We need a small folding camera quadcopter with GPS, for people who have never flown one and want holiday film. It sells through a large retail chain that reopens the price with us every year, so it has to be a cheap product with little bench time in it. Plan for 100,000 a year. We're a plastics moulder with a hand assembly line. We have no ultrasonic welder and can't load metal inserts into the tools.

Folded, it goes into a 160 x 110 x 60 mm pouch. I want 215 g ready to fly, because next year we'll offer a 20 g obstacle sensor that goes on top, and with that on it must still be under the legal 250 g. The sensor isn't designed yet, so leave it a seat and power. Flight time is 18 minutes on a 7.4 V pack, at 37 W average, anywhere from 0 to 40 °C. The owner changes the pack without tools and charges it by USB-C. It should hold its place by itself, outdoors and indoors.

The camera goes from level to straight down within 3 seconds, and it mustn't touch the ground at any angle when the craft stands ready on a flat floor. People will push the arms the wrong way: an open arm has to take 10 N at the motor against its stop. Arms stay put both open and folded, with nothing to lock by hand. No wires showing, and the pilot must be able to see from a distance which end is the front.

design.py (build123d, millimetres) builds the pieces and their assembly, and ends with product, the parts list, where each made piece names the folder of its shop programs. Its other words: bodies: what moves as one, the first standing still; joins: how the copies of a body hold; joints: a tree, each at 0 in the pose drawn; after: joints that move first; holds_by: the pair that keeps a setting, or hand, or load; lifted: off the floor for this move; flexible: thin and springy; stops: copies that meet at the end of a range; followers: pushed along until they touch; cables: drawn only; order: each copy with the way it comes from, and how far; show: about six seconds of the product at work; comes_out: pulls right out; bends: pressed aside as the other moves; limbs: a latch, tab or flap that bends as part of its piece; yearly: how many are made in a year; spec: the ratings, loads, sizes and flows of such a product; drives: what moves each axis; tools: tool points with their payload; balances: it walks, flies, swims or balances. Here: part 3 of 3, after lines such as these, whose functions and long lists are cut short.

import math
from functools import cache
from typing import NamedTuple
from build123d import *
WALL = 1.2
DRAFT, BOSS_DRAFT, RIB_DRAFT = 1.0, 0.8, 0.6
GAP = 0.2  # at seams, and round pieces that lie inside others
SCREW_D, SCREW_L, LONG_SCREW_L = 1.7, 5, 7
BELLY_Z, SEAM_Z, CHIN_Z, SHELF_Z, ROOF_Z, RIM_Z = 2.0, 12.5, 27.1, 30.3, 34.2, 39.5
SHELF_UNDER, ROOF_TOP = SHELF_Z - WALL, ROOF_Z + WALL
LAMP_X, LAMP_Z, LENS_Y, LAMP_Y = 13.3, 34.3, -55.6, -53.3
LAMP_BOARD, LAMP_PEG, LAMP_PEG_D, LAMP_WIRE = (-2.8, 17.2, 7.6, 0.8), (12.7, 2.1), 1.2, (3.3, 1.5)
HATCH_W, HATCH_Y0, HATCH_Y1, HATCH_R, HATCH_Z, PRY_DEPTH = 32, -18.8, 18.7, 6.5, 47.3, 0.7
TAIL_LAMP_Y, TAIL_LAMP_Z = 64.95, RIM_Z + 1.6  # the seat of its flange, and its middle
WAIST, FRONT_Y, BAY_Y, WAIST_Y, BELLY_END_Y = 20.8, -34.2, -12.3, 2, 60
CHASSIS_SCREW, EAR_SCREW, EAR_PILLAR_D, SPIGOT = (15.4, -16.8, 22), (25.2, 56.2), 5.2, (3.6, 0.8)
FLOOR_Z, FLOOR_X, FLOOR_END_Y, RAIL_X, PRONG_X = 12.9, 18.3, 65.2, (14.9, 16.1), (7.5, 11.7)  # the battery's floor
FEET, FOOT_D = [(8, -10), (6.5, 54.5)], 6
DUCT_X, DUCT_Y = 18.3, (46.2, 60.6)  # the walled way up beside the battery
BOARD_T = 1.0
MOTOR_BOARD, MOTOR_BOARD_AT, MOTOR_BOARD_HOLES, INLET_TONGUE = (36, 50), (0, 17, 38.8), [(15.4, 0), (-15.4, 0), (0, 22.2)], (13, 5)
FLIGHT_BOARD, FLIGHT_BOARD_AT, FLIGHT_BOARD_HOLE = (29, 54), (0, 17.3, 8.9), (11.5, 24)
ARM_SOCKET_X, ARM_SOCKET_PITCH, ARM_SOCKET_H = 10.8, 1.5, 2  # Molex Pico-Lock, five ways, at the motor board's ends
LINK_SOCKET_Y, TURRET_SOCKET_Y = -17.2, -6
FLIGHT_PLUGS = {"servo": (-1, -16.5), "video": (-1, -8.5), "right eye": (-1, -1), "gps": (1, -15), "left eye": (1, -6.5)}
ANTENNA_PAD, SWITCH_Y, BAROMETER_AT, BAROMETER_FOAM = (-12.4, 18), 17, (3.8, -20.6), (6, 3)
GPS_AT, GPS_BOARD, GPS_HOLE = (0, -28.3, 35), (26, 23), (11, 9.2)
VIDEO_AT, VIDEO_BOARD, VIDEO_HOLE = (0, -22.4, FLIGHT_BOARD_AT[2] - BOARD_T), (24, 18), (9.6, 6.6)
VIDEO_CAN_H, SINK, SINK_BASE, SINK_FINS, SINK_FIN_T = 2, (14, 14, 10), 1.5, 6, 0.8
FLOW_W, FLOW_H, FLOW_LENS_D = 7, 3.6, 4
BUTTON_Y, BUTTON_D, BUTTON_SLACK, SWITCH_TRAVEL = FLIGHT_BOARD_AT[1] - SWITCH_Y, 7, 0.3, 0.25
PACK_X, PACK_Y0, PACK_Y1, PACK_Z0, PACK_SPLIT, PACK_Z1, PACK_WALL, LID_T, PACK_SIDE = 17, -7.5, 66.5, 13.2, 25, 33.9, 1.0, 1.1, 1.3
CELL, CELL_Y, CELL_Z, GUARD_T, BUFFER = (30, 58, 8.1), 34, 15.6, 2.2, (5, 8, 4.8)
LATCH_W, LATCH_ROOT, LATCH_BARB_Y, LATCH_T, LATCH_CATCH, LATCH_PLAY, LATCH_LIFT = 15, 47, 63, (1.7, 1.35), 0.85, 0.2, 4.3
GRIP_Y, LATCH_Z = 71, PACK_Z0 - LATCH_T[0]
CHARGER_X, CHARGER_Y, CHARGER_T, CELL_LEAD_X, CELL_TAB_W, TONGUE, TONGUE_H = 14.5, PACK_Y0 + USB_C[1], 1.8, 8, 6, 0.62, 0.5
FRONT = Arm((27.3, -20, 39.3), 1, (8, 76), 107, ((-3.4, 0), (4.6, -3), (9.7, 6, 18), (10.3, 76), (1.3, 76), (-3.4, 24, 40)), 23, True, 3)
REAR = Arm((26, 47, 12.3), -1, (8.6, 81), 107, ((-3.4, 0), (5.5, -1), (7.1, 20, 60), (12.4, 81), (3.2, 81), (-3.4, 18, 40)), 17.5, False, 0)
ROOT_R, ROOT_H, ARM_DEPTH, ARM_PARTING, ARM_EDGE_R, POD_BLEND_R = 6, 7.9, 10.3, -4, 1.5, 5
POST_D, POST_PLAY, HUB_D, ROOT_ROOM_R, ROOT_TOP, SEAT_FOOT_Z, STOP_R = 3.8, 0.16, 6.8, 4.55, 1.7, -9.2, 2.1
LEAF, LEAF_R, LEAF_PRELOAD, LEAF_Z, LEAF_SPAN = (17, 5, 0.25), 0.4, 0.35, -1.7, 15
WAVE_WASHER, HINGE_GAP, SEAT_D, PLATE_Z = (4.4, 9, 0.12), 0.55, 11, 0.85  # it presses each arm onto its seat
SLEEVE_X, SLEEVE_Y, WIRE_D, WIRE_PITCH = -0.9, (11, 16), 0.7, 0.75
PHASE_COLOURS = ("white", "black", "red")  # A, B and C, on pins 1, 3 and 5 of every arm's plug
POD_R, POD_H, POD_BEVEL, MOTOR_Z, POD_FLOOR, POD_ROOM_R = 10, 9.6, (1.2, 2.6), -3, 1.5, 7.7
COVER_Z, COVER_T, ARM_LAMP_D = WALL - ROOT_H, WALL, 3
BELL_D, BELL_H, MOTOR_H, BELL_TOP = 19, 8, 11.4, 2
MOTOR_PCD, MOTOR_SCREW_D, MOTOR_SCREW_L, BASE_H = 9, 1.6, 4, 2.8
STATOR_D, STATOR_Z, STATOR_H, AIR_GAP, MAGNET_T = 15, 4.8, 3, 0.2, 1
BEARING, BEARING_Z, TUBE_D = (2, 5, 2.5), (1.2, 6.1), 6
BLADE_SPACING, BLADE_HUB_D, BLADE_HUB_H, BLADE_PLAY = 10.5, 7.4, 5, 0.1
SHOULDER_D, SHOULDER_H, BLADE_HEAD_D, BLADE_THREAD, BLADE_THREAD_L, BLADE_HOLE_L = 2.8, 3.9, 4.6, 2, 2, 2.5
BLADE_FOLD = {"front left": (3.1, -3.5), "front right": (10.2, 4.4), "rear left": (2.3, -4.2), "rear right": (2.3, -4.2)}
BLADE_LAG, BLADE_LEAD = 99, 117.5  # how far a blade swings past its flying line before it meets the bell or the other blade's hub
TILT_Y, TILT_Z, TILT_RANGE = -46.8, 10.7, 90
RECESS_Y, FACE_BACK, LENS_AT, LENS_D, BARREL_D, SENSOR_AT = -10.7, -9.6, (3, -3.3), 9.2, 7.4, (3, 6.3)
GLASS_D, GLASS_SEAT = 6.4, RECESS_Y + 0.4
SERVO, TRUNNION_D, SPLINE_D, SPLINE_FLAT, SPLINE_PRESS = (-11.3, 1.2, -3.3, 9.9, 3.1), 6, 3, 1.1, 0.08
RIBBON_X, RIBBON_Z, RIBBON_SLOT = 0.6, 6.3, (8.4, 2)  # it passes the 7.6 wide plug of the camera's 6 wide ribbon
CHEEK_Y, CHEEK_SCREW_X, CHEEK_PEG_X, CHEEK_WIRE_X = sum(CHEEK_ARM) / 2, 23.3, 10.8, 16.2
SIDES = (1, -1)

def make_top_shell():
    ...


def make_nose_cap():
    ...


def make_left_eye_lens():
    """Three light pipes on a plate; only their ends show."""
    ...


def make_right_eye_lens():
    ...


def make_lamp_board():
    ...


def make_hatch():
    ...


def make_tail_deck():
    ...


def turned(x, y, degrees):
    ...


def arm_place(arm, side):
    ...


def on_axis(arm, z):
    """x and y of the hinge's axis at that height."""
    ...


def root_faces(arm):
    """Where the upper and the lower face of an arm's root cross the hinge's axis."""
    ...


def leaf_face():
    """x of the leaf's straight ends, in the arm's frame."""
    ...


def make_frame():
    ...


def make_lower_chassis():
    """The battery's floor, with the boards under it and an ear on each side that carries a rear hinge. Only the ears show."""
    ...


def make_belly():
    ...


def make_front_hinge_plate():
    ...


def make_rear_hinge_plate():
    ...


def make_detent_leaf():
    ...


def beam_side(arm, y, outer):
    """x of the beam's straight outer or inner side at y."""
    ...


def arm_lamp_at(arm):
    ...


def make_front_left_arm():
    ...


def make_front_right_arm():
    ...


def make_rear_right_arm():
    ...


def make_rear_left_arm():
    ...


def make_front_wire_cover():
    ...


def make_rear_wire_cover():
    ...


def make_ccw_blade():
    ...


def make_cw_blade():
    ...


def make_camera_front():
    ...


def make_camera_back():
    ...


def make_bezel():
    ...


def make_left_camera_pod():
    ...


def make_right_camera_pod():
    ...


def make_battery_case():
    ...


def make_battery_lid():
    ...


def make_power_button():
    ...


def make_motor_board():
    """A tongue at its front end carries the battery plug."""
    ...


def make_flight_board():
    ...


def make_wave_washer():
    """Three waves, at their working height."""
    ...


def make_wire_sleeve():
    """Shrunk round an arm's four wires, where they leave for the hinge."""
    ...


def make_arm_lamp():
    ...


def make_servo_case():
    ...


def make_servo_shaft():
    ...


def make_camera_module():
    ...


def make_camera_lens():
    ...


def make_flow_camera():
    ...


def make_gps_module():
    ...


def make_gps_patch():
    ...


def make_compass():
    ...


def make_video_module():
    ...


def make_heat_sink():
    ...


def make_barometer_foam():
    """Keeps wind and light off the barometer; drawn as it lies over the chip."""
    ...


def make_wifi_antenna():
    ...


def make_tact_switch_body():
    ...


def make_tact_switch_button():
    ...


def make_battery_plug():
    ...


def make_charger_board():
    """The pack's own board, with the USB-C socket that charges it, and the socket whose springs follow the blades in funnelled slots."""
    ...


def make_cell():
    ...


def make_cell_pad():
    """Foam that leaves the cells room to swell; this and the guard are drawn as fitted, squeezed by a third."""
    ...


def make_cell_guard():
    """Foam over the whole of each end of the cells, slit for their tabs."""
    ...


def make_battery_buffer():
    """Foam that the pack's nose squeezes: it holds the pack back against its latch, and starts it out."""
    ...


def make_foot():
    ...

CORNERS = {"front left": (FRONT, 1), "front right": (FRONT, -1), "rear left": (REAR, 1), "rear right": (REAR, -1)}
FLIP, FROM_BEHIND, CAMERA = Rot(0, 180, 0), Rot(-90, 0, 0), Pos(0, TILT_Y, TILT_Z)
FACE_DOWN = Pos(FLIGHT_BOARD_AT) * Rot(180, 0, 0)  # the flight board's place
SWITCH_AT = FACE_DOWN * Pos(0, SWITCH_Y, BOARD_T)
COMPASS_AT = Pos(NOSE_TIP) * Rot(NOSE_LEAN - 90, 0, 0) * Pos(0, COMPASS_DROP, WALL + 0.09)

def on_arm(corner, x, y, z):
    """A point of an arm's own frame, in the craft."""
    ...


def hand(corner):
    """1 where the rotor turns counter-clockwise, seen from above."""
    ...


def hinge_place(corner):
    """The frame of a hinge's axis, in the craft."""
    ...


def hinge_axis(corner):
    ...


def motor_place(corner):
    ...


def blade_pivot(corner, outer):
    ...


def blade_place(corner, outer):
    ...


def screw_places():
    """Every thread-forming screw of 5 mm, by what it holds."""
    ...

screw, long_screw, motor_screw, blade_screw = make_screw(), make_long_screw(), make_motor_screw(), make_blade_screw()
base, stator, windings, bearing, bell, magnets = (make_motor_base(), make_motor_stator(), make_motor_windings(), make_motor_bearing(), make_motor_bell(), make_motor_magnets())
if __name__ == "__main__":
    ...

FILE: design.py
    cw_blade, ccw_blade, leaf, arm_lamp, lamp_board, cell, foot = make_cw_blade(), make_ccw_blade(), make_detent_leaf(), make_arm_lamp(), make_lamp_board(), make_cell(), make_foot()
    front_cover, rear_cover, front_plate, rear_plate = make_front_wire_cover(), make_rear_wire_cover(), make_front_hinge_plate(), make_rear_hinge_plate()
    washer, sleeve, guard, buffer = make_wave_washer(), make_wire_sleeve(), make_cell_guard(), make_battery_buffer()
    turned_over = lambda yes: FLIP if yes else Location()
    cover_place = lambda arm, side: arm_place(arm, side) * Pos(0, 0, COVER_Z - COVER_T / 2) * turned_over(side != arm.heading)
    plate_place = lambda arm, side: Pos(side * arm.pivot[0], arm.pivot[1], arm.pivot[2] + PLATE_Z + WALL / 2) * turned_over(side < 0)
    leaf_place = lambda c: Pos(*on_arm(c, leaf_face(), 0, LEAF_Z)) * Rot(0, 0, -90 * CORNERS[c][1]) * Rot(90, 0, 0)
    lamp_place = lambda side: Pos(side * LAMP_X, LAMP_Y + LAMP_BOARD[3], LAMP_Z) * Rot(90, 0, 0) * Rot(0, 0, 90 - 90 * side)
    antenna_place = Pos(11.6, FRONT_Y + WALL, SEAM_Z) * Rot(-RIB_DRAFT, 0, 0) * Pos(0, 0, 9)
    assembly = Compound(children=[
        Location() * make_frame(),  # Frame-1
        Location() * make_top_shell(),  # Top shell-1
        Location() * make_nose_cap(),  # Nose cap-1
        Location() * make_hatch(),  # Hatch-1
        Location() * make_tail_deck(),  # Tail deck-1
        Location() * make_lower_chassis(),  # Lower chassis-1
        Location() * make_belly(),  # Belly-1
        Location() * make_left_eye_lens(),  # Left eye lens-1
        Location() * make_right_eye_lens(),  # Right eye lens-1
        *[lamp_place(side) * lamp_board for side in SIDES],  # Lamp board
        arm_place(FRONT, 1) * make_front_left_arm(),  # Front left arm-1
        arm_place(FRONT, -1) * make_front_right_arm(),  # Front right arm-1
        arm_place(REAR, 1) * make_rear_left_arm(),  # Rear left arm-1
        arm_place(REAR, -1) * make_rear_right_arm(),  # Rear right arm-1
        *[cover_place(FRONT, side) * front_cover for side in SIDES],  # Front wire cover
        *[cover_place(REAR, side) * rear_cover for side in SIDES],  # Rear wire cover
        *[plate_place(FRONT, side) * front_plate for side in SIDES],  # Front hinge plate
        *[plate_place(REAR, side) * rear_plate for side in SIDES],  # Rear hinge plate
        *[leaf_place(c) * leaf for c in CORNERS],  # Detent leaf spring
        *[hinge_place(c) * Pos(0, 0, root_faces(arm)[0]) * washer for c, (arm, _) in CORNERS.items()],  # Wave washer
        *[Pos(*on_arm(c, SLEEVE_X, sum(SLEEVE_Y) / 2, COVER_Z)) * sleeve for c in CORNERS],  # Wire sleeve
        *[Pos(*on_arm(c, *arm_lamp_at(arm), COVER_Z)) * arm_lamp for c, (arm, _) in CORNERS.items()],  # Arm lamp
        Pos(0, TAIL_LAMP_Y, TAIL_LAMP_Z) * Rot(90, 0, 0) * arm_lamp,  # Tail lamp-1
        *[motor_place(c) * base for c in CORNERS],  # Motor base
        *[motor_place(c) * stator for c in CORNERS],  # Motor stator
        *[motor_place(c) * windings for c in CORNERS],  # Motor windings
        *[motor_place(c) * Pos(0, 0, z) * bearing for c in CORNERS for z in BEARING_Z],  # Motor bearing
        *[motor_place(c) * bell for c in CORNERS],  # Motor bell
        *[motor_place(c) * magnets for c in CORNERS],  # Motor magnets
        *[motor_place(c) * Rot(0, 0, 120 * k) * Pos(0, MOTOR_PCD / 2, -POD_FLOOR) * FLIP * motor_screw for c in CORNERS for k in range(3)],  # Motor screw
        *[blade_place(c, outer) * cw_blade for c in CORNERS if hand(c) < 0 for outer in (True, False)],  # Propeller blade CW
        *[blade_place(c, outer) * ccw_blade for c in CORNERS if hand(c) > 0 for outer in (True, False)],  # Propeller blade CCW
        *[Pos(*blade_pivot(c, outer)) * blade_screw for c in CORNERS for outer in (True, False)],  # Blade screw
        CAMERA * make_camera_front(),  # Camera front housing-1
        CAMERA * make_camera_back(),  # Camera back housing-1
        CAMERA * make_bezel(),  # Camera bezel-1
        CAMERA * make_camera_module(),  # Camera module-1
        CAMERA * Pos(LENS_AT[0], GLASS_SEAT, LENS_AT[1]) * Rot(90, 0, 0) * make_camera_lens(),  # Camera lens-1
        CAMERA * make_servo_case(),  # Tilt servo case-1
        CAMERA * make_servo_shaft(),  # Tilt servo shaft-1
        CAMERA * make_left_camera_pod(),  # Left camera pod-1
        CAMERA * make_right_camera_pod(),  # Right camera pod-1
        Pos(MOTOR_BOARD_AT) * make_motor_board(),  # Motor board-1
        Location() * make_battery_plug(),  # Battery plug-1
        FACE_DOWN * make_flight_board(),  # Flight board-1
        FACE_DOWN * Pos(*BAROMETER_AT, BOARD_T) * make_barometer_foam(),  # Barometer foam-1
        SWITCH_AT * make_tact_switch_body(),  # Power switch-1
        SWITCH_AT * make_tact_switch_button(),  # Power switch plunger-1
        Pos(0, BUTTON_Y, BELLY_Z + WALL) * make_power_button(),  # Power button-1
        Pos(GPS_AT) * make_gps_module(),  # GPS module-1
        Pos(GPS_AT) * make_gps_patch(),  # GPS patch antenna-1
        COMPASS_AT * make_compass(),  # Compass module-1
        Pos(VIDEO_AT) * make_video_module(),  # Video module-1
        Pos(VIDEO_AT) * Pos(0, 0, BOARD_T + VIDEO_CAN_H) * make_heat_sink(),  # Video heat sink-1
        antenna_place * make_wifi_antenna(),  # WiFi antenna-1
        Pos(VIDEO_AT) * Pos(0, 0, -FLOW_H) * make_flow_camera(),  # Flow camera-1
        Location() * make_battery_case(),  # Battery case-1
        Location() * make_battery_lid(),  # Battery lid-1
        Location() * make_charger_board(),  # Battery protection board-1
        *[Pos(0, CELL_Y, CELL_Z + k * CELL[2]) * cell for k in range(2)],  # Battery cell
        Pos(0, CELL_Y, CELL_Z + 2 * CELL[2]) * make_cell_pad(),  # Cell pad-1
        *[Pos(0, CELL_Y + way * (CELL[1] + GUARD_T) / 2, CELL_Z) * guard for way in (-1, 1)],  # Cell guard
        *[Pos(side * 10.5, BAY_Y, SEAM_Z) * Rot(-DRAFT, 0, 0) * Pos(0, 0, 16.5) * buffer for side in SIDES],  # Battery buffer
        *[Pos(side * x, y, BELLY_Z) * foot for x, y in FEET for side in SIDES],  # Foot
        *[place * screw for places in screw_places().values() for place in places],  # Screw
        *[Pos(side * LAMP_X, LAMP_Y + LAMP_BOARD[3], LAMP_Z) * FROM_BEHIND * long_screw for side in SIDES],  # Lamp screw
        *[Pos(side * EAR_SCREW[0], EAR_SCREW[1], SEAM_Z - WALL) * FLIP * long_screw for side in SIDES],  # Chassis screw
    ])


def cable(d, finish, *stops):
    """A cable through stops (body, x, y, z), heading at each from the stop before to the one after."""
    points = [Vector(*stop[1:]) for stop in stops]
    ways = [((points[k] - points[max(k - 1, 0)]) if k == len(points) - 1 else (points[k + 1] - points[k]).normalized() + (k > 0) * (points[k] - points[k - 1]).normalized()).normalized()
            for k in range(len(points))]
    return {"d": d, "finish": finish, "through": [[stop[0], [round(v, 2) for v in p], [round(v, 2) for v in w]] for stop, p, w in zip(stops, points, ways)]}


def twin(d, finishes, *stops):
    """Two leads side by side."""
    return [cable(d, finish + " plastic", *[(body, x + side * 0.36 * d, y, z + side * 0.36 * d) for body, x, y, z in stops]) for side, finish in zip(SIDES, finishes)]


def arm_wire(corner, k):
    """Lead k of a motor, from the arm's inner side, or (k = 3) the twin lead of the arm's lamp: along the arm, round its hub and under the leaf to the arm's plug on the motor board."""
    arm, side = CORNERS[corner]
    (mx, my), z, out = arm.motor, -ROOT_H + 0.8 + WIRE_PITCH * k, 180 + arm.swing / 2
    level = COVER_Z + WIRE_D + WIRE_PITCH * k
    inner = lambda y: (beam_side(arm, y, False) + WALL + 1.1, y, level)
    lead = mx - 1.8 + 0.85 * (k - 1)
    start = [(lead, my - 4.5, 0.55), (lead, my - 6.6, -0.5), (lead, my - 6.9, -3.3), (lead, my - 7.5, -5), (lead, my - 10.2, -5.7), inner(my - 17), inner(my - 20), inner(45)] if k < 3 else [(*arm_lamp_at(arm), COVER_Z + 1.2), (arm_lamp_at(arm)[0] - 1, 42, level)]
    round_hub = lambda r, angle, z: (*[a + b for a, b in zip(on_axis(arm, -ROOT_H), turned(r, 0, angle))], z)
    ring = (HUB_D / 2 + ROOT_ROOM_R) / 2
    way = [*start, inner(30), *[(SLEEVE_X, y, level) for y in (SLEEVE_Y[1] + 2, *SLEEVE_Y[::-1], SLEEVE_Y[0] - 2)], (-1.1, 6, level), *[round_hub(ring, a, z + 0.3) for a in (110, 140, 170, 200)],
           round_hub(ring + 0.5, out - 3, z), round_hub(ROOT_R + 0.5, out, z), round_hub(ROOT_R + 1.7, out + 2, z)]
    pin_x, top, end = ARM_SOCKET_X + (2, 0, -2, 1)[k] * ARM_SOCKET_PITCH, MOTOR_BOARD_AT[2] + BOARD_T + ARM_SOCKET_H / 2, MOTOR_BOARD_AT[1] - arm.heading * MOTOR_BOARD[1] / 2
    y, z = arm.pivot[1], arm.pivot[2] + z
    if arm.heading > 0:
        rise = [(19.2, y, z), (17.4 - 0.7 * k, y + 1.5, z + 1.8), (16.8 - 0.7 * k, y + 3.5, 38.6), (pin_x + 1, y + 7.5, top)]
    else:
        lane = DUCT_X + 0.8
        rise = [(18.4, y, z), (17.6, y + 3.6 - k, z + 2.4), (lane, y + 4.6 - k, FLOOR_Z - 0.3), (lane + 0.4, y + 6.5 - k, 19), (lane + 0.5, y + 8 - k, 27), (lane + 0.4, y + 8 - k, ROOF_TOP + 1),
                (17.4, y + 6.4 - 0.8 * k, 40.6), (13.2, y + 5.2, 41.6 + 0.7 * k), (8.8 - 0.3 * k, y + 2, 41.2 + 0.7 * k), (8.6, y - 1.5, top + 0.7 * k)]
    colours = (*PHASE_COLOURS[::hand(corner)], "blue")
    return cable(WIRE_D, colours[k] + " plastic", *[(corner + " arm", *on_arm(corner, *p)) for p in way], *[("body", side * x, y, z) for x, y, z in [*rise, (pin_x, end, top)]])


def to_flight_board(plug, lane):
    """From the window in the shelf, down the front box and along the belly's side to a plug, which is pushed in before the belly goes on."""
    side, y = FLIGHT_PLUGS[plug]
    y, z = FLIGHT_BOARD_AT[1] - y, FLIGHT_BOARD_AT[2] - BOARD_T - 1.5
    high = z + 3.6 - 1.4 * lane
    way = [(2 + 1.6 * lane, -20.5, 28), (9.5 + lane, -22, 22.5), (15, -23, 12.8 - lane), (16.6, -17, high), (16.6, -7, high), (16.6, y - 7.5, high), (16.6, y - 4.5, high), (16.2, y - 1.4, z + 0.5), (FLIGHT_BOARD[0] / 2, y, z)]
    return [("body", side * x, y, z) for x, y, z in way]


def servo_way():
    """From the servo through the left trunnion, up the pod and over the shelf."""
    way = [(14.6, TILT_Y + 0.4, TILT_Z + 0.6), (CHEEK_WIRE_X, TILT_Y + 2.5, TILT_Z + 4.2), (CHEEK_WIRE_X, TILT_Y + CHEEK_Y, 21), (CHEEK_WIRE_X, TILT_Y + CHEEK_Y, SHELF_Z),
           (CHEEK_WIRE_X, -38.5, 33), (13.5, -29, 32.4), (5, -23, 31.6)]
    return [("camera", SERVO[1], TILT_Y + 0.6, TILT_Z), ("camera", 9.5, TILT_Y, TILT_Z), *[("body", *p) for p in way]]


def ribbon_way(x):
    """From the camera module over the servo and out of the back, through the intake, and in a loop that pays out the tilt to the video module."""
    inside = [(FACE_BACK + 5.2, LENS_AT[1] + 3), (-3.9, 2.6), (-2, 4.8), (4, RIBBON_Z - 0.5), (9.4, RIBBON_Z), (12.3, RIBBON_Z)]
    outside = [(-33.4, 24), (-30, 26), (-26, 26), (-24.6, 24.2), (-26, 22.4), (-30, 22), (-31.8, 19), (-31.8, 14), (-31.9, VIDEO_AT[2] + 0.4), (-30.9, VIDEO_AT[2] - 0.9), (-29, VIDEO_AT[2] - 0.5)]
    return [("camera", x, TILT_Y + y, TILT_Z + z) for y, z in inside] + [("body", x, y, z) for y, z in outside]


def fixed(*points):
    return [("body", *p) for p in points]

def link_way(x):
    """From the flight board's front end, up the front box, to its socket on the motor board."""
    y, z = MOTOR_BOARD_AT[1] + LINK_SOCKET_Y + x, FLIGHT_BOARD_AT[2] - BOARD_T - 1.5
    return fixed((x, FLIGHT_BOARD_AT[1] - FLIGHT_BOARD[1] / 2, z), (x, -12, z + 1.2), (x, -12.5, 12), (x, -14.4, 22), (x, -14.7, 30), (x / 2, -14.7, 39), (x / 3, -11, 44.6), (x / 3, y - 2.5, 46.6), (0, y, 44.1))


def copies(piece, *numbers):
    return [f"{piece}-{n}" for n in numbers]


def screws(job):
    jobs = [name for name, places in screw_places().items() for _ in places]
    return [f"Screw-{n + 1}" for n, name in enumerate(jobs) if name == job]


def number(corner):
    return list(CORNERS).index(corner) + 1


def arm_copy(corner):
    return corner.capitalize() + " arm-1"


def cover_copy(corner):
    return f"{corner.split()[0].capitalize()} wire cover-{2 - number(corner) % 2}"


def blade_copy(corner, outer):
    return f"Propeller blade {'CCW' if hand(corner) > 0 else 'CW'}-{(2 if number(corner) < 3 else 4) - outer}"


def stator_copies(corner):
    n = number(corner)
    return [f"Motor base-{n}", f"Motor stator-{n}", f"Motor windings-{n}", *copies("Motor bearing", 2 * n - 1, 2 * n)]


def rotor_copies(corner):
    return [f"Motor bell-{number(corner)}", f"Motor magnets-{number(corner)}"]


def motor_screws(corner):
    return copies("Motor screw", *range(3 * number(corner) - 2, 3 * number(corner) + 1))


def blade_screws(corner):
    return copies("Blade screw", 2 * number(corner) - 1, 2 * number(corner))


def blade_name(corner, outer):
    return f"{corner} {'outer' if outer else 'inner'} blade"


def blade_opening(corner, outer):
    return 90 + (1 if outer else -1) * BLADE_FOLD[corner][not outer]


def put(names, way=None, travel=20):
    return {"put": [names] if isinstance(names, str) else names, **({"from": way, "travel": travel} if way else {})}


ABOVE, BELOW, AHEAD, BEHIND = [0, 0, 1], [0, 0, -1], [0, -1, 0], [0, 1, 0]


def blade_steps(corner):
    return [put(blade_copy(corner, False), ABOVE), put(blade_copy(corner, True), ABOVE), put(blade_screws(corner), ABOVE)]


def arm_group(corner):
    return {"group": corner, "steps": [
        put(arm_copy(corner)), put(stator_copies(corner) + rotor_copies(corner), ABOVE), put(motor_screws(corner), BELOW),
        {"group": corner + " cover", "steps": [put(cover_copy(corner)), put([f"Arm lamp-{number(corner)}", f"Wire sleeve-{number(corner)}"], ABOVE)]},
        put(f"@{corner} cover", BELOW, 40), put(screws(corner), BELOW), *(blade_steps(corner) if "rear" in corner else [])]}


def hinge_steps(end):
    """Both hinges of that end are stacked on their posts from above, and each is closed by its own plate and screw."""
    numbers = [number(f"{end} {side}") for side in ("left", "right")]
    return [put(f"@{end} left", ABOVE, 50), put(f"@{end} right", ABOVE, 50), put(copies("Detent leaf spring", *numbers), ABOVE), put(copies("Wave washer", *numbers), ABOVE),
            put(copies(f"{end.capitalize()} hinge plate", 1, 2), ABOVE), put(screws(f"{end} hinges"), ABOVE)]


def moulded(folder, finish, material="ABS"):
    return {"folder": folder, "material": material, "finish": finish}


def tapped(d, pitch, z0, z1, places):
    return [{"male": False, "d": d, "pitch": pitch, "from": [x, y, z0], "to": [x, y, z1]} for x, y in places]


GREY, CHARCOAL, BLACK, FROSTED = "#5c5d60 plastic", "#333436 plastic", "#232325 plastic", "#d0d1d4 plastic"
MOTOR = "brushless outrunner motor 1503, 2700 KV, 7.4 V 4 A, sensorless, shaft 2"
TILT_SERVO = "hobby servo 2 g with potentiometer, plastic gears 200:1, 5 V, 0.02 N m"
CAMERA_UNIT = "CMOS camera module with lens, 3.3 V, on a 6 mm ribbon with a 7.6 mm board-to-board plug"
GPS_UNIT = "GPS module with 18 mm ceramic patch and a socket for the compass, 5 V"
SWITCH = "tactile switch 6 x 6 x 3.1, surface mount, 1.6 N"
BLADES = [(corner, outer) for corner in CORNERS for outer in (True, False)]
OPEN = {corner + " fold": arm.swing for corner, (arm, _) in CORNERS.items()}
CELL_FRONT = CELL_Y - CELL[1] / 2

product = {
    "name": "Folding GPS camera quadcopter drone",
    "yearly": 100000,
    "pieces": {
        "Frame": moulded("frame", CHARCOAL),
        "Top shell": moulded("top_shell", GREY),
        "Nose cap": moulded("nose_cap", GREY),
        "Hatch": moulded("hatch", GREY),
        "Tail deck": moulded("tail_deck", CHARCOAL),
        "Lower chassis": moulded("lower_chassis", CHARCOAL),
        "Belly": moulded("belly", CHARCOAL),
        "Left eye lens": moulded("left_eye_lens", "#8fe3ff plastic", "PC"),
        "Right eye lens": moulded("right_eye_lens", "#8fe3ff plastic", "PC"),
        **{corner.capitalize() + " arm": moulded(corner.replace(" ", "_") + "_arm", CHARCOAL) for corner in CORNERS},
        "Front wire cover": moulded("front_wire_cover", CHARCOAL),
        "Rear wire cover": moulded("rear_wire_cover", CHARCOAL),
        "Front hinge plate": moulded("front_hinge_plate", BLACK, "acetal (POM)"),
        "Rear hinge plate": moulded("rear_hinge_plate", BLACK, "acetal (POM)"),
        "Detent leaf spring": {"folder": "detent_leaf", "material": "stainless spring steel 301", "finish": "stainless steel", "flexible": True},
        "Propeller blade CW": moulded("cw_blade", FROSTED, "PA6"),
        "Propeller blade CCW": moulded("ccw_blade", FROSTED, "PA6"),
        "Camera front housing": moulded("camera_front", BLACK),
        "Camera back housing": moulded("camera_back", BLACK),
        "Camera bezel": moulded("bezel", "#e4e5e8 paint"),
        "Left camera pod": moulded("left_camera_pod", CHARCOAL),
        "Right camera pod": moulded("right_camera_pod", CHARCOAL),
        "Power button": moulded("power_button", GREY),
        "Battery case": moulded("battery_case", CHARCOAL),
        "Battery lid": moulded("battery_lid", CHARCOAL),
        "Motor board": {"folder": "motor_board", "material": "FR4"},
        "Flight board": {"folder": "flight_board", "material": "FR4"},
        "Lamp board": {"folder": "lamp_board", "material": "FR4"},
        "Motor base": {"bought": MOTOR, "material": "aluminium 7075", "finish": "black anodised", "grams": 0.9,
                       "threads": tapped(MOTOR_SCREW_D, 0.35, 0, BASE_H, [turned(0, MOTOR_PCD / 2, 120 * k) for k in range(3)])},
        "Motor stator": {"bought": MOTOR, "material": "silicon steel", "finish": "blackened steel", "grams": 1.7},
        "Motor windings": {"bought": MOTOR, "material": "copper", "finish": "copper", "grams": 1.3},
        "Motor bearing": {"bought": MOTOR, "material": "bearing steel", "finish": "steel", "grams": 0.2},
        "Motor bell": {"bought": MOTOR, "material": "aluminium and steel", "finish": "aluminium", "grams": 3.3,
                       "threads": tapped(BLADE_THREAD, 0.4, MOTOR_H, MOTOR_H - BLADE_HOLE_L, [(side * BLADE_SPACING / 2, 0) for side in SIDES])},
        "Motor magnets": {"bought": MOTOR, "material": "neodymium", "finish": "nickel", "grams": 1.3},
        "Motor screw": {"bought": f"pan head screw M{MOTOR_SCREW_D} x {MOTOR_SCREW_L}, cross recess, with nylon locking patch", "material": "steel", "finish": "zinc steel", "grams": 0.1,
                        "threads": [{"male": True, "d": MOTOR_SCREW_D, "pitch": 0.35, "from": [0, 0, 0], "to": [0, 0, -MOTOR_SCREW_L]}]},
        "Blade screw": {"bought": "propeller shoulder screw M2, shoulder 2.8 x 3.9, cross recess, with locking patch", "material": "steel", "finish": "nickel", "grams": 0.35,
                        "threads": [{"male": True, "d": BLADE_THREAD, "pitch": 0.4, "from": [0, 0, 0], "to": [0, 0, -BLADE_THREAD_L]}]},
        "Screw": {"bought": f"TAPPING {SCREW_D}x{SCREW_L}"},
        "Lamp screw": {"bought": f"TAPPING {SCREW_D}x{LONG_SCREW_L}"},
        "Chassis screw": {"bought": f"TAPPING {SCREW_D}x{LONG_SCREW_L}"},
        "Wave washer": {"bought": "wave spring washer 4.4 x 9 x 0.12, free height 0.9, 25 N at 0.55", "material": "spring steel", "finish": "stainless steel", "grams": 0.05, "flexible": True},
        "Wire sleeve": {"bought": "heat-shrink cable sleeve 3 x 5", "material": "polyolefin", "finish": "black plastic", "grams": 0.02},
        "Arm lamp": {"bought": "LED lamp 3 mm on leads, 3 V 20 mA", "material": "epoxy", "finish": "clear", "grams": 0.1},
        "Tail lamp": {"bought": "red LED lamp 3 mm on leads, with built-in resistor, 5 V 15 mA", "material": "epoxy", "finish": "red plastic", "grams": 0.1},
        "Tilt servo case": {"bought": TILT_SERVO, "material": "ABS", "finish": "blue plastic", "grams": 1.9},
        "Tilt servo shaft": {"bought": TILT_SERVO, "material": "acetal", "finish": "white plastic", "grams": 0.1},
        "Camera module": {"bought": CAMERA_UNIT, "material": "PC", "finish": "black plastic", "grams": 0.9},
        "Camera lens": {"bought": CAMERA_UNIT, "material": "glass", "finish": "#2c4a3e plastic", "grams": 0.02},
        "Flow camera": {"bought": "optical flow camera module, 3.3 V", "material": "PC", "finish": "black plastic", "grams": 0.4},
        "Video module": {"bought": "5 GHz WiFi video module for two cameras, 5 V 1.5 W", "material": "FR4", "finish": "green plastic", "grams": 2.5},
        "Video heat sink": {"bought": "aluminium heat sink 14 x 14 x 10 with thermal tape", "material": "aluminium 6063", "finish": "black anodised", "grams": 2.3},
        "Compass module": {"bought": "self-adhesive compass module QMC5883L on a four-wire lead, 3.3 V", "material": "FR4", "finish": "blue plastic", "grams": 0.15},
        "Barometer foam": {"bought": "self-adhesive black open-cell foam pad 6 x 6 x 3", "material": "foam", "finish": "black rubber", "grams": 0.01},
        "WiFi antenna": {"bought": "self-adhesive 5 GHz film antenna", "material": "polyimide", "finish": "black plastic", "grams": 0.2},
        "GPS module": {"bought": GPS_UNIT, "material": "FR4", "finish": "blue plastic", "grams": 2},
        "GPS patch antenna": {"bought": GPS_UNIT, "material": "ceramic", "finish": "#d9b79a plastic", "grams": 5},
        "Power switch": {"bought": SWITCH, "material": "pa6", "finish": "black plastic", "grams": 0.25},
        "Power switch plunger": {"bought": SWITCH, "material": "pom", "finish": "grey plastic", "grams": 0.025},
        "Battery plug": {"bought": "battery blade connector, 4 ways at 2.5 mm, 10 A a blade, 20 A, through-hole", "material": "PA6 and brass", "finish": "black plastic", "grams": 1},
        "Battery protection board": {"bought": "2S protection and USB-C charging board with thermistor and blade socket, 20 A", "material": "FR4", "finish": "green plastic", "grams": 2.5},
        "Battery cell": {"bought": "lithium polymer pouch cell 813058, 3.7 V, 1.6 Ah, 15C", "material": "lithium polymer", "finish": "aluminium", "grams": 29},
        "Cell pad": {"bought": "self-adhesive foam pad 20 x 40 x 1.5", "material": "foam", "finish": "black rubber", "grams": 0.1},
        "Cell guard": {"bought": "self-adhesive insulating foam pad 30 x 16 x 3", "material": "foam", "finish": "black rubber", "grams": 0.1},
        "Battery buffer": {"bought": "self-adhesive polyurethane foam block 5 x 8 x 6", "material": "foam", "finish": "black rubber", "grams": 0.05},
        "Foot": {"bought": f"FOOT {FOOT_D}x{BELLY_Z:g}"}},
    "bodies": {
        "body": ["Frame-1"],
        **{c + " arm": [arm_copy(c), cover_copy(c), f"Arm lamp-{number(c)}", f"Wire sleeve-{number(c)}", *stator_copies(c), *motor_screws(c), *screws(c)] for c in CORNERS},
        **{c + " rotor": rotor_copies(c) + blade_screws(c) for c in CORNERS},
        **{blade_name(c, outer): [blade_copy(c, outer)] for c, outer in BLADES},
        "camera": ["Camera front housing-1", "Camera back housing-1", "Camera bezel-1", "Camera module-1", "Camera lens-1", "Tilt servo case-1", *screws("camera")],
        "battery": ["Battery case-1", "Battery lid-1", "Battery protection board-1", "Battery cell-1", "Battery cell-2", "Cell pad-1", "Cell guard-1", "Cell guard-2"],
        "button": ["Power button-1"],
        "plunger": ["Power switch plunger-1"]},
    "joins": [
        ["Hatch-1", "Top shell-1", "snap"], ["Camera bezel-1", "Camera front housing-1", "glue"], ["Camera module-1", "Camera front housing-1", "glue"],
        ["Camera lens-1", "Camera module-1", "glue"], ["Tilt servo case-1", "Camera back housing-1", "glue"], ["Tilt servo shaft-1", "Right camera pod-1", "press"],
        ["Battery plug-1", "Motor board-1", "solder"], ["Power switch-1", "Flight board-1", "solder"],
        ["Flow camera-1", "Video module-1", "glue"], ["Video heat sink-1", "Video module-1", "glue"], ["WiFi antenna-1", "Frame-1", "glue"], ["Compass module-1", "Nose cap-1", "glue"],
        ["Tail lamp-1", "Tail deck-1", "glue"], ["Barometer foam-1", "Flight board-1", "glue"], *[[buffer, "Frame-1", "glue"] for buffer in copies("Battery buffer", 1, 2)],
        ["Battery lid-1", "Battery case-1", "glue"],  # solvent cement in the lap
        ["Battery protection board-1", "Battery case-1", "glue"],
        ["Battery cell-1", "Battery case-1", "glue"], ["Battery cell-2", "Battery cell-1", "glue"], ["Cell pad-1", "Battery cell-2", "glue"], ["Cell guard-1", "Battery cell-1", "glue"], ["Cell guard-2", "Battery cell-1", "glue"],
        *[[f"{piece}-{number(c)}", cover_copy(c), "glue"] for c in CORNERS for piece in ("Arm lamp", "Wire sleeve")], *[[f"Foot-{n}", "Belly-1", "glue"] for n in range(1, 5)]],
    "joints": [
        *[{"name": c + " fold", "type": "hinge", "on": "body", "moves": c + " arm", "at": on_arm(c, 0, 0, LEAF_Z), "axis": hinge_axis(c), "range": [0, arm.swing],
           "lifted": arm.leg, "holds_by": [f"Detent leaf spring-{number(c)}", arm_copy(c)]} for c, (arm, _) in CORNERS.items()],
        *[{"name": c + " rotor", "type": "hinge", "on": c + " arm", "moves": c + " rotor", "at": on_arm(c, *arm.motor, MOTOR_Z + STATOR_Z), "axis": [0, 0, hand(c)],
           "after": {c + " fold": arm.swing}} for c, (arm, _) in CORNERS.items()],
        *[{"name": blade_name(c, outer), "type": "hinge", "on": c + " rotor", "moves": blade_name(c, outer), "at": blade_pivot(c, outer), "axis": [0, 0, hand(c) * (-1 if outer else 1)],
           "holds_by": "load", "range": [0, blade_opening(c, outer) + (BLADE_LAG if outer else BLADE_LEAD)],
           **({} if outer else {"after": {c + " fold": CORNERS[c][0].swing}})} for c, outer in BLADES],
        {"name": "camera tilt", "type": "hinge", "on": "body", "moves": "camera", "at": [0, TILT_Y, TILT_Z], "axis": [1, 0, 0], "range": [0, TILT_RANGE],
         "after": {name: swing for name, swing in OPEN.items() if "front" in name}},
        {"name": "battery", "type": "slide", "on": "body", "moves": "battery", "at": [0, PACK_Y0, PACK_SPLIT], "axis": [0, 1, 0], "range": [0, 80], "comes_out": True,
         "after": {"battery latch": LATCH_LIFT}, "holds_by": ["battery latch", "Lower chassis-1"]},
        {"name": "power button", "type": "slide", "on": "body", "moves": "button", "at": [0, BUTTON_Y, BELLY_Z], "axis": [0, 0, 1], "range": [0, BUTTON_SLACK + SWITCH_TRAVEL], "holds_by": "hand"},
        {"name": "power switch", "type": "slide", "on": "body", "moves": "plunger", "at": [0, BUTTON_Y, BELLY_Z], "axis": [0, 0, 1], "range": [0, SWITCH_TRAVEL]}],
    "followers": [{"joint": "power switch", "between": ["Power switch plunger-1", "Power button-1"], "toward": -1}],
    "limbs": [{"name": "battery latch", "of": "Battery case-1", "box": [[-LATCH_W / 2 - GAP, LATCH_ROOT, LATCH_Z - 2], [LATCH_W / 2 + GAP, GRIP_Y + 0.5, PACK_Z0 + GAP]],
               "at": [0, LATCH_ROOT, LATCH_Z + LATCH_T[0] / 2], "axis": [1, 0, 0], "range": [0, LATCH_LIFT]}],
    "stops": [*[{"joint": c + " fold", "at": at, "between": [arm_copy(c), "Frame-1" if arm.heading > 0 else "Lower chassis-1"]} for c, (arm, _) in CORNERS.items() for at in (0, arm.swing)],
              {"joint": "battery", "at": 0, "between": ["Battery lid-1", "Frame-1"]},
              {"joint": "power button", "at": 0, "between": ["Power button-1", "Belly-1"]},
              {"joint": "power switch", "at": SWITCH_TRAVEL, "between": ["Power switch plunger-1", "Power switch-1"]}],
    "bends": [[f"Detent leaf spring-{number(c)}", arm_copy(c)] for c in CORNERS],
    # The ratings are the motor's own at 7.4 V. With these blades it hovers at 7,800 rpm and 6.5 mN m, and lifts twice the weight at its peak torque.
    "drives": [*[{"joint": c + " rotor", "by": [f"Motor stator-{number(c)}", f"Motor bell-{number(c)}"], "rated": 0.008, "peak": 0.013, "speed": 84000} for c in CORNERS],
               {"joint": "camera tilt", "by": ["Tilt servo shaft-1", "Tilt servo case-1"], "rated": 0.01, "peak": 0.02, "speed": 45}],
    "tools": [{"on": "Hatch-1", "at": [0, 0, HATCH_Z], "payload_kg": 0.02}],  # the optional turret, which sits in place of the hatch and not on it
    "balances": True,
    # 7.4 V, 16.7 A peak, from cells of 24 A through the protection board and the blade plug, of 20 A each, to the motor board. Its four MCT8329A controllers switch six 4 milliohm
    # MOSFETs each, and hold each motor to 4 A by a shunt; in hover the board loses 0.7 W. One keyed five-way plug an arm carries three phases and the lamp's 15 mA.
    # The four motors are wired alike, and turn counter-clockwise on A, B, C; the board ties DIR high at the front left and the rear right controller, so that these two turn clockwise.
    # 7.4 V, 0.7 A: the ten-way link takes it to the flight board, and brings back four speed lines, DRVOFF, the lamp line and 5 V for the turret socket
    # and for the tail lamp, whose lead is soldered to the motor board's rear edge.
    # 5 V, 1 A: the flight board's step-down converter, which the power button latches on, feeds servo, video module, GPS and eye lamps, each by its own lead.
    # 3.3 V, 0.15 A: processor, inertial sensor, barometer and 2.4 GHz receiver. The video module feeds both cameras, the GPS module the compass.
    # Stop: the transmitter's stop command, or the power button, raises DRVOFF on all bridges. Pulling the pack isolates the craft. There are no brakes or encoders.
    "cables": [
        *[arm_wire(c, k) for c in CORNERS for k in range(4)],
        *[cable(0.8, finish + " plastic", *link_way(side)) for side, finish in zip(SIDES, ("red", "white"))],
        *twin(0.7, ("orange", "brown"), *servo_way(), *to_flight_board("servo", 0)),
        *twin(0.6, ("red", "black"), *fixed((0, TAIL_LAMP_Y - 1.2, TAIL_LAMP_Z), (1, 60, 40.6), (3.6, 50, 40.4), (3.6, MOTOR_BOARD_AT[1] + MOTOR_BOARD[1] / 2, 40.4))),
        *[cable(0.2, "orange plastic", *ribbon_way(RIBBON_X + x)) for x in (-2.9, 0, 2.9)],
        *twin(0.8, ("yellow", "black"), *fixed((-8.5, -22.4, VIDEO_AT[2]), (-11, -21, 6.2), (-15, -15, 7)), *to_flight_board("video", 1)[4:]),
        *twin(0.9, ("red", "grey"), *fixed((2, -25.3, 34), (2, -22, 32.6)), *to_flight_board("gps", 0)),
        *twin(0.6, ("green", "white"), *fixed((2.4, -66.3, 35), (2.4, -61, 37), (2.4, -56.5, 38), (2.4, -47, 36.8), (2.4, GPS_AT[1] - GPS_BOARD[1] / 2, GPS_AT[2] + BOARD_T))),
        *[lead for side, plug in ((1, "left eye"), (-1, "right eye"))
          for lead in twin(0.6, ("red", "black"), *fixed((side * (LAMP_X + LAMP_WIRE[0]), LAMP_Y + LAMP_BOARD[3], LAMP_Z), (side * 14.6, -45, 33.7), (side * 14.2, -37, 31.1), (side * 11.5, -27.5, 31), (side * 6, -23, 31.2)), *to_flight_board(plug, 2))],
        cable(0.3, "orange plastic", *fixed((0, VIDEO_AT[1] + FLOW_W / 2, 6.2), (0, -17, 6.4), (0, -15.5, VIDEO_AT[2]))),
        cable(0.8, "grey plastic", *fixed((9, -24, VIDEO_AT[2]), (12.8, -23.6, 7), (13.6, -24, 12), (11.4, -26.5, 18), (10, FRONT_Y + WALL + 0.6, 21))),
        cable(0.6, "white plastic", *fixed((ANTENNA_PAD[0], FLIGHT_BOARD_AT[1] - ANTENNA_PAD[1], FLIGHT_BOARD_AT[2] - BOARD_T), (ANTENNA_PAD[0], 0.3, 5.4), (-12, 5, 4), (-12, 8, 3.8), (-12, 29, 3.8))),  # 2.4 GHz aerial
        *[cable(1, finish + " plastic", *[("battery", x, y, CELL_Z + (k + 0.5) * CELL[2]) for y in (CELL_FRONT, CHARGER_Y + CHARGER_T)]) for k in range(2) for x, finish in ((CELL_LEAD_X, "red"), (-CELL_LEAD_X, "black"))]],
    "order": [
        put("Frame-1"),
        {"group": "nose", "steps": [put("Nose cap-1"), put(["Left eye lens-1", "Right eye lens-1", "Compass module-1"], BEHIND, 30), put(copies("Lamp board", 1, 2), BEHIND), put(copies("Lamp screw", 1, 2), BEHIND)]},
        put("@nose", AHEAD, 30), put(screws("nose"), BELOW), put("WiFi antenna-1", BELOW), put(copies("Battery buffer", 1, 2), BEHIND, 90),
        {"group": "camera", "steps": [
            put("Camera front housing-1"), put("Camera bezel-1", AHEAD), put(["Camera module-1", "Camera lens-1"], BEHIND), put(["Tilt servo case-1", "Tilt servo shaft-1"], BEHIND),
            put("Camera back housing-1", BEHIND), put(screws("camera"), BEHIND), put("Left camera pod-1", [1, 0, 0]), put("Right camera pod-1", [-1, 0, 0])]},
        put("@camera", BELOW, 35), put(screws("pods"), BELOW, 30),
        *[arm_group(c) for c in CORNERS],
        *hinge_steps("front"),
        {"group": "chassis", "steps": [
            put("Lower chassis-1"), *hinge_steps("rear"),
            {"group": "flight board", "steps": [put("Flight board-1"), put(["Power switch-1", "Power switch plunger-1", "Barometer foam-1"], BELOW)]},
            put("@flight board", BELOW), put(screws("flight board"), BELOW),  # the link is plugged into it here
            {"group": "video", "steps": [put("Video module-1"), put("Video heat sink-1", ABOVE), put("Flow camera-1", BELOW)]},
            put("@video", BELOW, 30), put(screws("video"), BELOW)]},
        # The rear arms' plugs go up their ducts, and the link through the shelf; the flight board's and the video module's sockets lie open from below
        put("@chassis", BELOW, 45), put(screws("chassis") + copies("Chassis screw", 1, 2), BELOW, 30),
        # The four arms and the link are plugged into the motor board from above
        {"group": "motor board", "steps": [put("Motor board-1"), put("Battery plug-1", BELOW)]}, put("@motor board", ABOVE, 30), put(screws("motor board"), ABOVE),
        put(["GPS module-1", "GPS patch antenna-1"], ABOVE), put(screws("gps"), ABOVE),
        put("Top shell-1", ABOVE, 30), put(screws("top shell"), BELOW, 45),
        # The tail lamp hangs on the motor board by its lead until it is glued into the deck
        {"group": "tail", "steps": [put("Tail deck-1"), put("Tail lamp-1", AHEAD)]}, put("@tail", ABOVE), put(screws("tail deck"), BELOW, 45),
        {"group": "belly", "steps": [put("Belly-1"), put("Power button-1", ABOVE)]},
        put("@belly", BELOW, 30), put(screws("belly"), BELOW, 30), put(copies("Foot", 1, 2, 3, 4), BELOW), put("Hatch-1", ABOVE),
        *blade_steps("front left"), *blade_steps("front right"),
        {"group": "cells", "steps": [put("Battery cell-1"), put("Battery cell-2", ABOVE), put("Cell pad-1", ABOVE), put("Cell guard-1", AHEAD), put("Cell guard-2", BEHIND)]},
        {"group": "battery", "steps": [put("Battery case-1"), put("@cells", ABOVE), put("Battery protection board-1", ABOVE), put("Battery lid-1", ABOVE)]},
        put("@battery", BEHIND, 80)],
    "show": [
        {"move": {name: swing for name, swing in OPEN.items() if "front" in name}, "seconds": 1},
        {"move": {name: swing for name, swing in OPEN.items() if "rear" in name}, "seconds": 1},
        {"move": {blade_name(c, outer): blade_opening(c, outer) for c, outer in BLADES}, "light": True, "seconds": 0.8},
        {"move": {**{c + " rotor": 360 for c in CORNERS}, "camera tilt": TILT_RANGE}, "seconds": 2, "steady": True},
        {"move": {**{c + " rotor": 720 for c in CORNERS}, "camera tilt": 0}, "seconds": 2, "steady": True}],
    "spec": {"size": [None, 145, None], "grams": 215, "volts": 7.4, "watts": 37, "run_hours": 0.3, "celsius": [0, 40]},
}
